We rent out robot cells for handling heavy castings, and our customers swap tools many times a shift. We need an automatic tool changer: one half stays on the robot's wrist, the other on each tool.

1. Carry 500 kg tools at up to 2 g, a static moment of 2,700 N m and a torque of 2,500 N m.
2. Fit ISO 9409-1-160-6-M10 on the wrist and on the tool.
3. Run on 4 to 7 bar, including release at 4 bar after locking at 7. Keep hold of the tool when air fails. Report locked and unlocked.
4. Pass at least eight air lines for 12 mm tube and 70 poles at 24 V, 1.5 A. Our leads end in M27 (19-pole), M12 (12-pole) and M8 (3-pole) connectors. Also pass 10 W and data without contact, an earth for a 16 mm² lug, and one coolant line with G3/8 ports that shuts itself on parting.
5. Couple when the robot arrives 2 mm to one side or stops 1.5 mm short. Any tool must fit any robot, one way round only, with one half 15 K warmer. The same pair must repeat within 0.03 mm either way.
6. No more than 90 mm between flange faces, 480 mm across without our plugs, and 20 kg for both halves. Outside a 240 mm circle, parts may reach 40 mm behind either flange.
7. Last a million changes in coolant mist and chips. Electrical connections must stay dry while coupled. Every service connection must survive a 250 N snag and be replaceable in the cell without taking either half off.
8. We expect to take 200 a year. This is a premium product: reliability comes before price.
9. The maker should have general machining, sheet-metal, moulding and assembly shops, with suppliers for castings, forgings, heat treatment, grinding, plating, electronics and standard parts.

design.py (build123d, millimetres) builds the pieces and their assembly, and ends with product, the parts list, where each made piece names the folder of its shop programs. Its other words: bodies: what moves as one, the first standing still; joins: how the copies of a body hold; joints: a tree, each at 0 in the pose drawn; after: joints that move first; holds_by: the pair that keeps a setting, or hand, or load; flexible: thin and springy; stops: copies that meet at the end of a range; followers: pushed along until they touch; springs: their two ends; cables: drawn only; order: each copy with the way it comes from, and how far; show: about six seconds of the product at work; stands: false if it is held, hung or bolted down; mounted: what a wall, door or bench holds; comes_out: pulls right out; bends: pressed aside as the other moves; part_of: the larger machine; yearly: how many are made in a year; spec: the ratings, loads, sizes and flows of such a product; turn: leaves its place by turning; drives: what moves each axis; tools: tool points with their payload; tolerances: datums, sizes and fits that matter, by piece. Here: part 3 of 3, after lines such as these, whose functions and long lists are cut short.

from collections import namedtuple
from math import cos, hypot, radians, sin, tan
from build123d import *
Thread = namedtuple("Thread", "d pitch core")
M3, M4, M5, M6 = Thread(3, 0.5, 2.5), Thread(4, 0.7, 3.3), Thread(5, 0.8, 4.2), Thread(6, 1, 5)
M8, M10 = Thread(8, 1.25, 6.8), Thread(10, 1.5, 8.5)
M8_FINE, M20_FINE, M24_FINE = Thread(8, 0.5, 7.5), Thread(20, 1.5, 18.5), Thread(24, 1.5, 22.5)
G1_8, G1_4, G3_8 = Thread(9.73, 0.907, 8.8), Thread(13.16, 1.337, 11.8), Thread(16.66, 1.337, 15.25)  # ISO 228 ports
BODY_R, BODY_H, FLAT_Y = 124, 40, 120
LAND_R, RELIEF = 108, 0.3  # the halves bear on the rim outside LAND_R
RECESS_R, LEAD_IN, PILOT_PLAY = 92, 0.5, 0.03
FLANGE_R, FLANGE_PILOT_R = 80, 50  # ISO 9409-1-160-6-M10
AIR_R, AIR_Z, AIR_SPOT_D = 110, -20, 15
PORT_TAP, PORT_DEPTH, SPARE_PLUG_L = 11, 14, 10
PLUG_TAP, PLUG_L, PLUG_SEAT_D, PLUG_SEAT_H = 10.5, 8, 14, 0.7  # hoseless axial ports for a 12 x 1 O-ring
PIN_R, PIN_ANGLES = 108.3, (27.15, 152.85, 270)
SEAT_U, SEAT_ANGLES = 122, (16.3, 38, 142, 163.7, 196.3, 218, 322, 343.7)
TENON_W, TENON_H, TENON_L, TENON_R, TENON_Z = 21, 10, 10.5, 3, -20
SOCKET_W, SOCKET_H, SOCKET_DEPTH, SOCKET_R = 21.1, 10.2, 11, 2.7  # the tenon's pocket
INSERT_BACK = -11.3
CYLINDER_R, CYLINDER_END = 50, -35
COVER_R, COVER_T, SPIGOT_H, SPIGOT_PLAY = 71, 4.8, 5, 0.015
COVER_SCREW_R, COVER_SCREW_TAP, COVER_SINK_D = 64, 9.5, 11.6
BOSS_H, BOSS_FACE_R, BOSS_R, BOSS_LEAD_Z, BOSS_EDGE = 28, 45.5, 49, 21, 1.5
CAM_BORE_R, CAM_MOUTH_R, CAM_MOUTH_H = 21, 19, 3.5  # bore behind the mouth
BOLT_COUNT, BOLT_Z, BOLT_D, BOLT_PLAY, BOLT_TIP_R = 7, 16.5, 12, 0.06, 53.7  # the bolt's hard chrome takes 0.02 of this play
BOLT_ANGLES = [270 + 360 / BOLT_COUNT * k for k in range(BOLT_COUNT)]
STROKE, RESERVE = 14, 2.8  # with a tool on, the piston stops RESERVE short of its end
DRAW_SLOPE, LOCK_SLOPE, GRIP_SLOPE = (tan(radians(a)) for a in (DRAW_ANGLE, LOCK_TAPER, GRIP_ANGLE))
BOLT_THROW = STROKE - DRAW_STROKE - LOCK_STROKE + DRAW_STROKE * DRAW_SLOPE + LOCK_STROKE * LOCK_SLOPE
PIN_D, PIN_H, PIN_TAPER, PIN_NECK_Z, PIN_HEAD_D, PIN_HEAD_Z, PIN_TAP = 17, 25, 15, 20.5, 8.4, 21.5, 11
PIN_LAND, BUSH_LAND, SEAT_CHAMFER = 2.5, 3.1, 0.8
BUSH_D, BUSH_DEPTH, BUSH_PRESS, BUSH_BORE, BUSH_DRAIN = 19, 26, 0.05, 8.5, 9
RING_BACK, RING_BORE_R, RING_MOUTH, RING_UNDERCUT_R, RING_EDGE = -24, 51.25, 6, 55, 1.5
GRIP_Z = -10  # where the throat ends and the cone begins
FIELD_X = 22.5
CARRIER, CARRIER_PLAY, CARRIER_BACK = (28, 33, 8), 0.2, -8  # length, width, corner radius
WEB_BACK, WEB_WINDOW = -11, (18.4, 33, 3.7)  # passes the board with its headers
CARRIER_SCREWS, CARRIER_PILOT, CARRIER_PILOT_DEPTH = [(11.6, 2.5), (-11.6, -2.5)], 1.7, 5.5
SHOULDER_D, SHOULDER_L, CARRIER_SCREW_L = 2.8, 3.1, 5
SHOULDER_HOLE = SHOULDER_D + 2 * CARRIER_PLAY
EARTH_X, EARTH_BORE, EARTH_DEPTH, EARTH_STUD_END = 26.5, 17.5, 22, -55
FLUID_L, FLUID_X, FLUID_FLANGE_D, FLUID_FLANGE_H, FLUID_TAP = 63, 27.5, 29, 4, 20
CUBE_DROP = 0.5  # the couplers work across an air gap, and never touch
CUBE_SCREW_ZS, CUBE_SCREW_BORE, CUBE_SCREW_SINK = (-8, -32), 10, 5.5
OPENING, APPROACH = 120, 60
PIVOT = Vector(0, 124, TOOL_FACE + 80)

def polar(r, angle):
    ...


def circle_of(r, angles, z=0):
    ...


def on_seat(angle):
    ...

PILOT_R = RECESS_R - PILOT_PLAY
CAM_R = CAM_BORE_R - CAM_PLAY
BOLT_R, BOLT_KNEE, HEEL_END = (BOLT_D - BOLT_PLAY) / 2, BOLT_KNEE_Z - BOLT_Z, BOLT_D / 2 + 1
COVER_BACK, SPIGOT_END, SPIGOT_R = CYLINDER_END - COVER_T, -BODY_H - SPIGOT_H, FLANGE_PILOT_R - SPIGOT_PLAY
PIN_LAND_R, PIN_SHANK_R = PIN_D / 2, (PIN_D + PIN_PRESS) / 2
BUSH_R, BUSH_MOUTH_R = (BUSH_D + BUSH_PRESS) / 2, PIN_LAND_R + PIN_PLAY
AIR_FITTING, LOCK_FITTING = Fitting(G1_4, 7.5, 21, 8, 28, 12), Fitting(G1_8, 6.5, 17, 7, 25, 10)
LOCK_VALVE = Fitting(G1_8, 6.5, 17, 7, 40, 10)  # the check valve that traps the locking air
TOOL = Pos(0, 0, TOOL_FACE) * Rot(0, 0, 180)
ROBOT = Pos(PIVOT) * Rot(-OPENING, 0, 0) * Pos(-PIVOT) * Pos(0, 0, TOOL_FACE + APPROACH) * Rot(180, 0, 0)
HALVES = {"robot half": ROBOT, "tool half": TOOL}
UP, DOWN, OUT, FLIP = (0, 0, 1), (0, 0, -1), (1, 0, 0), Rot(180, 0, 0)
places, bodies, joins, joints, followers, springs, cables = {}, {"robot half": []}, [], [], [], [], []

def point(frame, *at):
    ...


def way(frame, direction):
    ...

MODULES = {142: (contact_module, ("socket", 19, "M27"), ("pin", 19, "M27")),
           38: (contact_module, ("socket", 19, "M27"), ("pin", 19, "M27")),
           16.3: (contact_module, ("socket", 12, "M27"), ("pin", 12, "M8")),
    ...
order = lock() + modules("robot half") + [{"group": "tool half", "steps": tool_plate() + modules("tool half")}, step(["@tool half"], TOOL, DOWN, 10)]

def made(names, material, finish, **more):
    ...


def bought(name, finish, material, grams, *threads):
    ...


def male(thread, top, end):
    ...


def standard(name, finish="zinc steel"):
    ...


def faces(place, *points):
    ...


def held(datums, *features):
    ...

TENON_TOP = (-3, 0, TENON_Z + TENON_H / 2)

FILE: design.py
def body_tolerances(seat_d, bore_r, bore_fit, floor):
    """The land, the recess and one pin's seat locate a half. The recess's floor sets the lock, the pins' seats the repeatability."""
    seats = [{"at": at, "d": seat_d, "size": "H7", "position": 0.03} for at in circle_of(PIN_R, PIN_ANGLES, -5)]
    pockets = [point(on_seat(a), *at) for a in SEAT_ANGLES for at in ((0, 0, -5), TENON_TOP, (-3, SOCKET_W / 2, TENON_Z), (-3, -SOCKET_W / 2, TENON_Z))]
    return held([(*polar(LAND_R + 6, 45), 0), (RECESS_R, 0, -5), (seat_d / 2, -PIN_R, -5)],
                {"at": (RECESS_R, 0, -5), "size": "H7"}, {"at": (bore_r, 0, -30), "size": bore_fit, "ra": 0.8},
                *faces(0.025, (*polar(RECESS_R - 4, 30), floor)), *seats, *faces(0.03, *pockets))


def module_tolerances(*features):
    """From the seat and the tenon, to the face and to what couples."""
    flank = (-3, TENON_W / 2, TENON_Z)
    return held([(0, 0, -3), TENON_TOP, flank], *faces(0.03, (2, 0, 0), (-3, -TENON_W / 2, TENON_Z)), *features)


CARRIER_WALLS = faces(0.03, *[(FIELD_X + x * CARRIER[0] / 2, y * CARRIER[1] / 2, -7.5) for x, y in ((1, 0), (-1, 0), (0, 1), (0, -1))])
CARRIER_HOLES = [{"at": (FIELD_X + x, y, WEB_BACK + 1), "d": SHOULDER_HOLE, "position": 0.1} for x, y in CARRIER_SCREWS]
TOLERANCES = {
    "Robot body": body_tolerances(PIN_D, CYLINDER_R, "H8", INSERT_BACK),
    "Tool body": body_tolerances(BUSH_D, FLANGE_PILOT_R, "H7", RING_BACK),
    "Insert": held([(*polar(PILOT_R - 4, 30), INSERT_BACK), (PILOT_R, 0, -5)], {"at": (CAM_BORE_R, 0, 0), "size": "H6", "position": 0.02, "ra": 0.4},
                   *[{"at": at, "d": BOLT_D, "size": "H7", "position": 0.04, "ra": 0.4} for at in circle_of(BOSS_R - 5, BOLT_ANGLES, BOLT_Z)]),
    "Rear cover": held([(*polar(COVER_SCREW_R, 30), CYLINDER_END), (COVER_R - PILOT_PLAY, 0, COVER_BACK + 2)],
                       {"at": (SPIGOT_R, 0, SPIGOT_END + 3), "size": [-0.015, 0.02], "position": 0.03}),
    # The lock's cones are ground with these round faces, and gauged: the ring's within 0.015 from its back,
    # the cam's wedge within 0.01 in radius, and a bolt within 0.015 from its heel to its tip's cone.
    "Locking ring": held([(*polar(PILOT_R - 4, 30), RING_BACK), (PILOT_R, 0, RING_BACK + 3)], {"at": (RING_BORE_R, 0, GRIP_Z + 1), "size": "H6", "position": 0.02}),
    "Cam": held([(CAM_R - 4, 0, INSERT_BACK), (CAM_R, 0, 0)], {"at": (CAM_R, 0, 0), "size": "h5", "ra": 0.4}),
    "Bolt": held([(BOSS_R - 4, BOLT_R, 0)], {"at": (BOSS_R - 4, BOLT_R, 0), "size": "h6", "ra": 0.4}),
    # A pin's land is gauged across its two crests, to the same band as its shank.
    "Centring pin": held([(0, PIN_SHANK_R, -5)], {"at": (0, PIN_SHANK_R, -5), "size": "h5", "ra": 0.4}),
    "Pin bush": held([(BUSH_R, 0, -5)], {"at": (BUSH_R, 0, -5), "size": "h5"}, {"at": (BUSH_MOUTH_R, 0, -BUSH_LAND / 2), "size": "H5", "ra": 0.4}),
    **dict.fromkeys(["Signal housing", "Probe housing", "Pad housing"], module_tolerances(*CARRIER_WALLS, *CARRIER_HOLES)),
    **dict.fromkeys(["Earth block", "Earth sleeve block"], module_tolerances({"at": (EARTH_X, 0, -5), "d": EARTH_BORE, "position": 0.1})),
    **dict.fromkeys(["Fluid socket block", "Fluid nipple block"], module_tolerances({"at": (FLUID_X, 0, -2), "d": FLUID_FLANGE_D + 0.2, "position": 0.06})),
    "Coupler plate": module_tolerances(),
}

BLACK, DARK_STEEL, NICKEL, GOLD = "#202123 anodised", "blackened steel", "chrome", "brass"
AIR, LOCK_AIR = "push-in fitting R1/4 for 12 mm tube", "push-in fitting R1/8 for 10 mm tube"
CHECK_VALVE = "pilot-operated check valve R1/8 for 10 mm tube, with 4 mm pilot port and hand vent"
PROBE = "spring contact probe 2.5 mm with press-fit tail, 2.25 mm travel, gold-plated, 24 V 3 A"
WIDE_PROBE = PROBE + ", 3 mm head"
# Connectors come with their own panel seals, which aren't drawn
PLUG_27, SOCKET_27 = "flanged circular plug M27x1, 19 poles, 24 V 3 A", "flanged circular socket with nut M27x1, 19 poles, 24 V 3 A"
SOCKET_12, SOCKET_8 = "panel socket M12x1, 12 poles, 24 V 1.5 A, on an M20x1.5 reducer", "panel socket M8x1, 3 poles, 24 V 3 A"
FLUID_SOCKET, FLUID_NIPPLE = "screw-in flat-face coupling socket DN5, M24x1.5", "screw-in flat-face coupling nipple DN5, M24x1.5"
SENSOR = "two-point magnetic piston sensor with M8 socket, 24 V 50 mA"
COUPLER = "inductive coupler 50 x 50, IO-Link, 24 V 12 W"
SUNK_M10 = bought("countersunk socket screw DIN 7991 M10x25 10.9", "zinc steel", "steel", 19, male(M10, -5, -25))
FACE = way(ROBOT, UP)

product = {
    "name": "Automatic robot tool changer, size 160, with energy modules",
    "yearly": 200,
    "part_of": "industrial robot",
    "pieces": {
        **made(["Robot body", "Tool body", "Rear cover"], "aluminium 7075-T6", BLACK),
        **made(["Piston"], "aluminium 7075-T6", "aluminium"),
        **made(["Insert", "Locking ring", "Centring pin", "Pin bush"], "stainless steel 420", DARK_STEEL),  # tempered at 200 C, and blackened cold after grinding
        **made(["Cam"], "stainless steel 420", "stainless steel"),
        **made(["Bolt"], "stainless steel 420", "chrome"),  # hard chrome, so that no bare stainless faces slide on each other
        **made(["Lock spring", "Bolt spring"], "spring steel", "steel"),
        **made(["Port seal", "Back gasket", "End gasket"], "rubber NBR", "black rubber"),
        **made(["Face seal", "Earth cushion", "Earth seal"], "foam", "black rubber"),
        **made(["Signal housing", "Probe housing", "Pad housing", "M27 lid", "M12 lid", "M8 lid", "Earth block", "Earth sleeve block",
                "Fluid socket block", "Fluid nipple block", "Coupler plate"], "aluminium 6061-T6", BLACK),
        **made([f"{kind} carrier {poles}" for kind in ("Socket", "Pin", "Well") for poles in (19, 12)], "acetal (POM)", "white plastic"),
        **made(["Contact board"], "FR4", "green plastic"),
        **made(["Tool board"], "FR4", "blue plastic"),
        **made(["Earth sleeve", "Earth pin"], "brass C360", "silver"),
        "Insert screw, thread lock": SUNK_M10,
        "Cam screw, thread lock": SUNK_M10,
        "Keeper screw, thread lock": standard("ISO4026 M4x10"),
        "Sensor screw": standard("ISO4026 M4x8", "blackened steel"),
        "Side screw, thread lock": standard("ISO4026 M4x6"),
        "Cover screw, thread lock": standard("ISO10642 M5x12"),
        "Pin screw, thread lock": standard("ISO4762 M6x25"),
        "Ring screw, thread lock": standard("ISO4762 M8x20"),
        "Plate screw, thread lock": standard("ISO4762 M5x12"),
        "Module screw, thread lock": standard("ISO4762 M3x16"),

        "Lid screw": standard("ISO4762 M3x10"),
        "Connector screw": standard("ISO4762 M3x6"),
        "Carrier screw": bought("thread-forming shoulder screw for plastics 2.2 x 5, shoulder 2.8 x 3.1", "zinc steel", "steel", 0.5,
                                male(Thread(2.2, -0.99, CARRIER_PILOT), 0, -CARRIER_SCREW_L)),
        "Earth nut": standard("ISO4032 M8"),
        "Earth washer": standard("ISO7089 M8"),
        "Thrust washer": standard("ISO7089 M20"),
        "Circlip": {**bought("circlip DIN 472 37x1.5", "blackened steel", "spring steel", 4), "flexible": True},
        "Flange dowel": standard("ISO2338 10x16", "steel"),
        "Magnet": standard("MAGNET 6x3", NICKEL),
        "Piston seal": standard("ORING 95x3", "black rubber"),
        "Cam seal": standard("ORING 38x2.5", "black rubber"),
        "Hub seal": standard("ORING 16x2", "black rubber"),
        "Cylinder seal": standard("ORING 114x2", "black rubber"),
        "Cartridge seal": standard("ORING 24x1.5", "black rubber"),
        "Guide band": {**bought("split guide band 2.5 x 1.5 for a 100 bore", "brown plastic", "PTFE", 3), "flexible": True},
        "Contact louvre": {**bought("contact louvre band for a 9.5 mm pin, 100 A", NICKEL, "copper", 1), "flexible": True},
        "Piston sensor": bought(SENSOR, "black plastic", "PA6", 4),
        "Sensor socket": bought(SENSOR, "black plastic", "PA6", 5),
        "Air fitting": bought(AIR, NICKEL, "brass", 32, male(G1_4, 0, -AIR_FITTING.thread_l)),
        "Air release ring": bought(AIR, "light grey plastic", "acetal (POM)", 2),
        "Lock fitting": bought(LOCK_AIR, NICKEL, "brass", 19, male(G1_8, 0, -LOCK_FITTING.thread_l)),
        "Lock release ring": bought(LOCK_AIR, "light grey plastic", "acetal (POM)", 1),
        "Lock valve": bought(CHECK_VALVE, NICKEL, "brass", 45, male(G1_8, 0, -LOCK_VALVE.thread_l)),
        "Valve release ring": bought(CHECK_VALVE, "light grey plastic", "acetal (POM)", 1),
        "Port plug": bought("taper pipe plug DIN 906 R1/8, with sealant", "brass", "brass", 4, male(G1_8, 0, -PLUG_L)),
        "Spare port plug": bought("taper pipe plug DIN 906 R1/4, with sealant", "blackened steel", "steel", 8, male(G1_4, 0, -SPARE_PLUG_L)),
        "Contact socket": bought("press-in contact socket for 1.5 mm pins with press-fit tail, gold-plated, 24 V 3 A", GOLD, "brass", 0.2),
        "Contact pin": bought("press-in contact pin 1.5 mm with press-fit tail, gold-plated, 24 V 3 A", GOLD, "brass", 0.6),
        "Contact pad": bought("press-in target pad 3.2 mm with press-fit tail, gold-plated, 24 V 3 A", GOLD, "brass", 0.4),
        "Contact probe": bought(PROBE, GOLD, "brass", 0.3),
        "Probe plunger": bought(PROBE, GOLD, "brass", 0.1),
        "Wide probe": bought(WIDE_PROBE, GOLD, "brass", 0.3),
        "Wide plunger": bought(WIDE_PROBE, GOLD, "brass", 0.1),
        "Board header": bought("keyed header JST PHD 2 x 5 with its plug, 3 A", "white plastic", "PA6", 0.7),
        "M27 plug": bought(PLUG_27, NICKEL, "zinc", 45),
        "M27 plug insert": bought(PLUG_27, GOLD, "PBT-GF30", 12),
        "M27 socket": bought(SOCKET_27, NICKEL, "zinc", 75),
        "M27 socket insert": bought(SOCKET_27, "light grey plastic", "PBT-GF30", 18),
        "M12 socket": bought(SOCKET_12, NICKEL, "brass", 40, male(M20_FINE, 0, -6)),
        "M12 socket insert": bought(SOCKET_12, "black plastic", "PBT-GF30", 5),
        "M8 socket": bought(SOCKET_8, NICKEL, "brass", 9, male(M8_FINE, 0, -6)),
        "M8 socket insert": bought(SOCKET_8, "dark grey plastic", "PBT-GF30", 1),
        "Fluid socket": bought(FLUID_SOCKET, "stainless steel", "stainless steel 303", 50, male(M24_FINE, -FLUID_FLANGE_H, -16)),
        "Fluid sleeve": bought(FLUID_SOCKET, "stainless steel", "stainless steel 303", 7),
        "Fluid seal": bought(FLUID_SOCKET, "#d0202a plastic", "TPU", 0.2),
        "Fluid nipple": bought(FLUID_NIPPLE, "stainless steel", "stainless steel 303", 65, male(M24_FINE, -FLUID_FLANGE_H, -16)),
        "Fluid poppet": bought(FLUID_NIPPLE, "stainless steel", "stainless steel 303", 4),
        "Inductive coupler": bought(COUPLER, "#232426 plastic", "PBT-GF30", 230,
                                    *[{"male": False, "d": M5.d, "pitch": M5.pitch, "from": [0, 0, z + CUBE_DROP], "to": [9, 0, z + CUBE_DROP]} for z in CUBE_SCREW_ZS]),
        "Coupler plug": bought(COUPLER, NICKEL, "brass", 5),
        "Coupler screw": bought(COUPLER, "zinc steel", "steel", 2),
    },
    "bodies": bodies,
    "joins": joins,
    "joints": [
        {"name": "lock", "type": "slide", "on": "robot half", "moves": "piston", "at": point(ROBOT, 0, 0, INSERT_BACK), "axis": FACE, "range": [-STROKE, 0]},
        # The robot's own axes bring the tool half face on and onto the boss, where the bolts hold it.
        {"name": "tool", "type": "turn-slide", "on": "robot half", "moves": "tool half", "at": tuple(PIVOT), "axis": way(ROBOT, DOWN), "about": [-1, 0, 0],
         "range": {"slide": [0, APPROACH], "turn": [0, OPENING]}, "after": {"lock": -STROKE, "tool.turn": OPENING}, "comes_out": True,
         "holds_by": ["Locking ring-1", "Bolt-1"]},
        *joints,
    ],
    "stops": [{"joint": "lock", "at": 0, "between": ["Piston-1", "Insert-1"]}, {"joint": "lock", "at": -STROKE, "between": ["Piston-1", "Rear cover-1"]}],
    "followers": followers,
    "springs": springs,
    "bends": [["Contact louvre-1", "Earth pin-1"]],
    # A 100 bore at 6 and 7 bar. The springs add 0.45 kN; the ring side that unlocks gives 3.9 kN against their 0.8
    "drives": [{"joint": "lock", "by": ["Robot body-1", "Piston-1"], "rated": 4700, "peak": 5400, "speed": 50}],
    "tools": [{"on": "Tool body-1", "at": point(TOOL, 0, 0, -BODY_H), "payload_kg": 500}],
    # Supply: lock and unlock air, 4 to 7 bar, comes from the robot's double-solenoid valve, which its stop circuit holds.
    # A tee in the unlock hose feeds the pilot port of the check valve in the lock port.
    # The piston sensor takes 24 V, 50 mA from the robot at its own M8 socket, and gives "locked" and "unlocked".
    # Each contact module passes 24 V, 1.5 A a pole, pin n to pin n: connector, two wire sets, board headers, board, contacts.
    # The inductive couplers take and give 24 V, 0.5 A at their M12 plugs; the earth studs take a 16 mm2 lug.
    "cables": cables,
    "order": order,
    "show": [{"move": {"lock": -STROKE}, "seconds": 0.8}, {"move": {"tool.turn": OPENING}, "seconds": 1.4}, {"move": {"tool.slide": APPROACH}, "seconds": 0.9},
             {"move": {"lock": -RESERVE}, "seconds": 1}, {"move": {"lock": -STROKE}, "seconds": 0.7}, {"move": {"tool.slide": 0}, "seconds": 0.6},
             {"move": {"tool.turn": 0, "lock": 0}, "seconds": 1}],
    "stands": False,
    "mounted": ["Robot body-1"],
    "tolerances": TOLERANCES,
    "spec": {
        "grams": 18000,
        "volts": 24,
        "mates": [["Robot body-1", "PCD 160"], ["Tool body-1", "PCD 160"], ["Fluid socket block-1", "G3/8"], ["Fluid nipple block-1", "G3/8"]],
        # The payload at 2 g hangs on the tool's flange and the boss. A moment of 2700 N m puts 4.2 kN on the farthest bolt,
        # and a torque of 2500 N m 7.7 kN on each pin's land. A hose or a hand pulls on a module.
        "loads": [{"in": "Robot body-1", "bar": 7}, {"on": "Insert-1", "newtons": 9800, "way": FACE}, {"on": "Tool body-1", "newtons": 9800, "way": way(TOOL, DOWN)},
                  {"on": "Bolt-1", "newtons": 4200, "way": FACE, "at": point(ROBOT, 0, -RING_BORE_R - 1, -GRIP_Z + GRIP_SLOPE)},
                  {"on": "Centring pin-3", "newtons": 7700, "way": way(ROBOT, OUT), "at": point(ROBOT, -PIN_LAND_R, -PIN_R, PIN_LAND / 2)},
                  {"on": "Fluid socket block-1", "newtons": 250, "way": FACE}, {"on": "Signal housing-1", "newtons": 250, "way": FACE}],
        "work": [{"drive": "lock", "by": "fluid", "out": "bolt 1", "travel": round(BOLT_THROW, 1), "newtons": 2800, "rated": 4700}],
        "flows": [{"of": "air", "bar": 6, "bore": 8, "in": point(frame, BODY_R + 15, 0, AIR_Z), "out": point(frame, AIR_R, 0, -1)} for frame in HALVES.values()],
    },
}
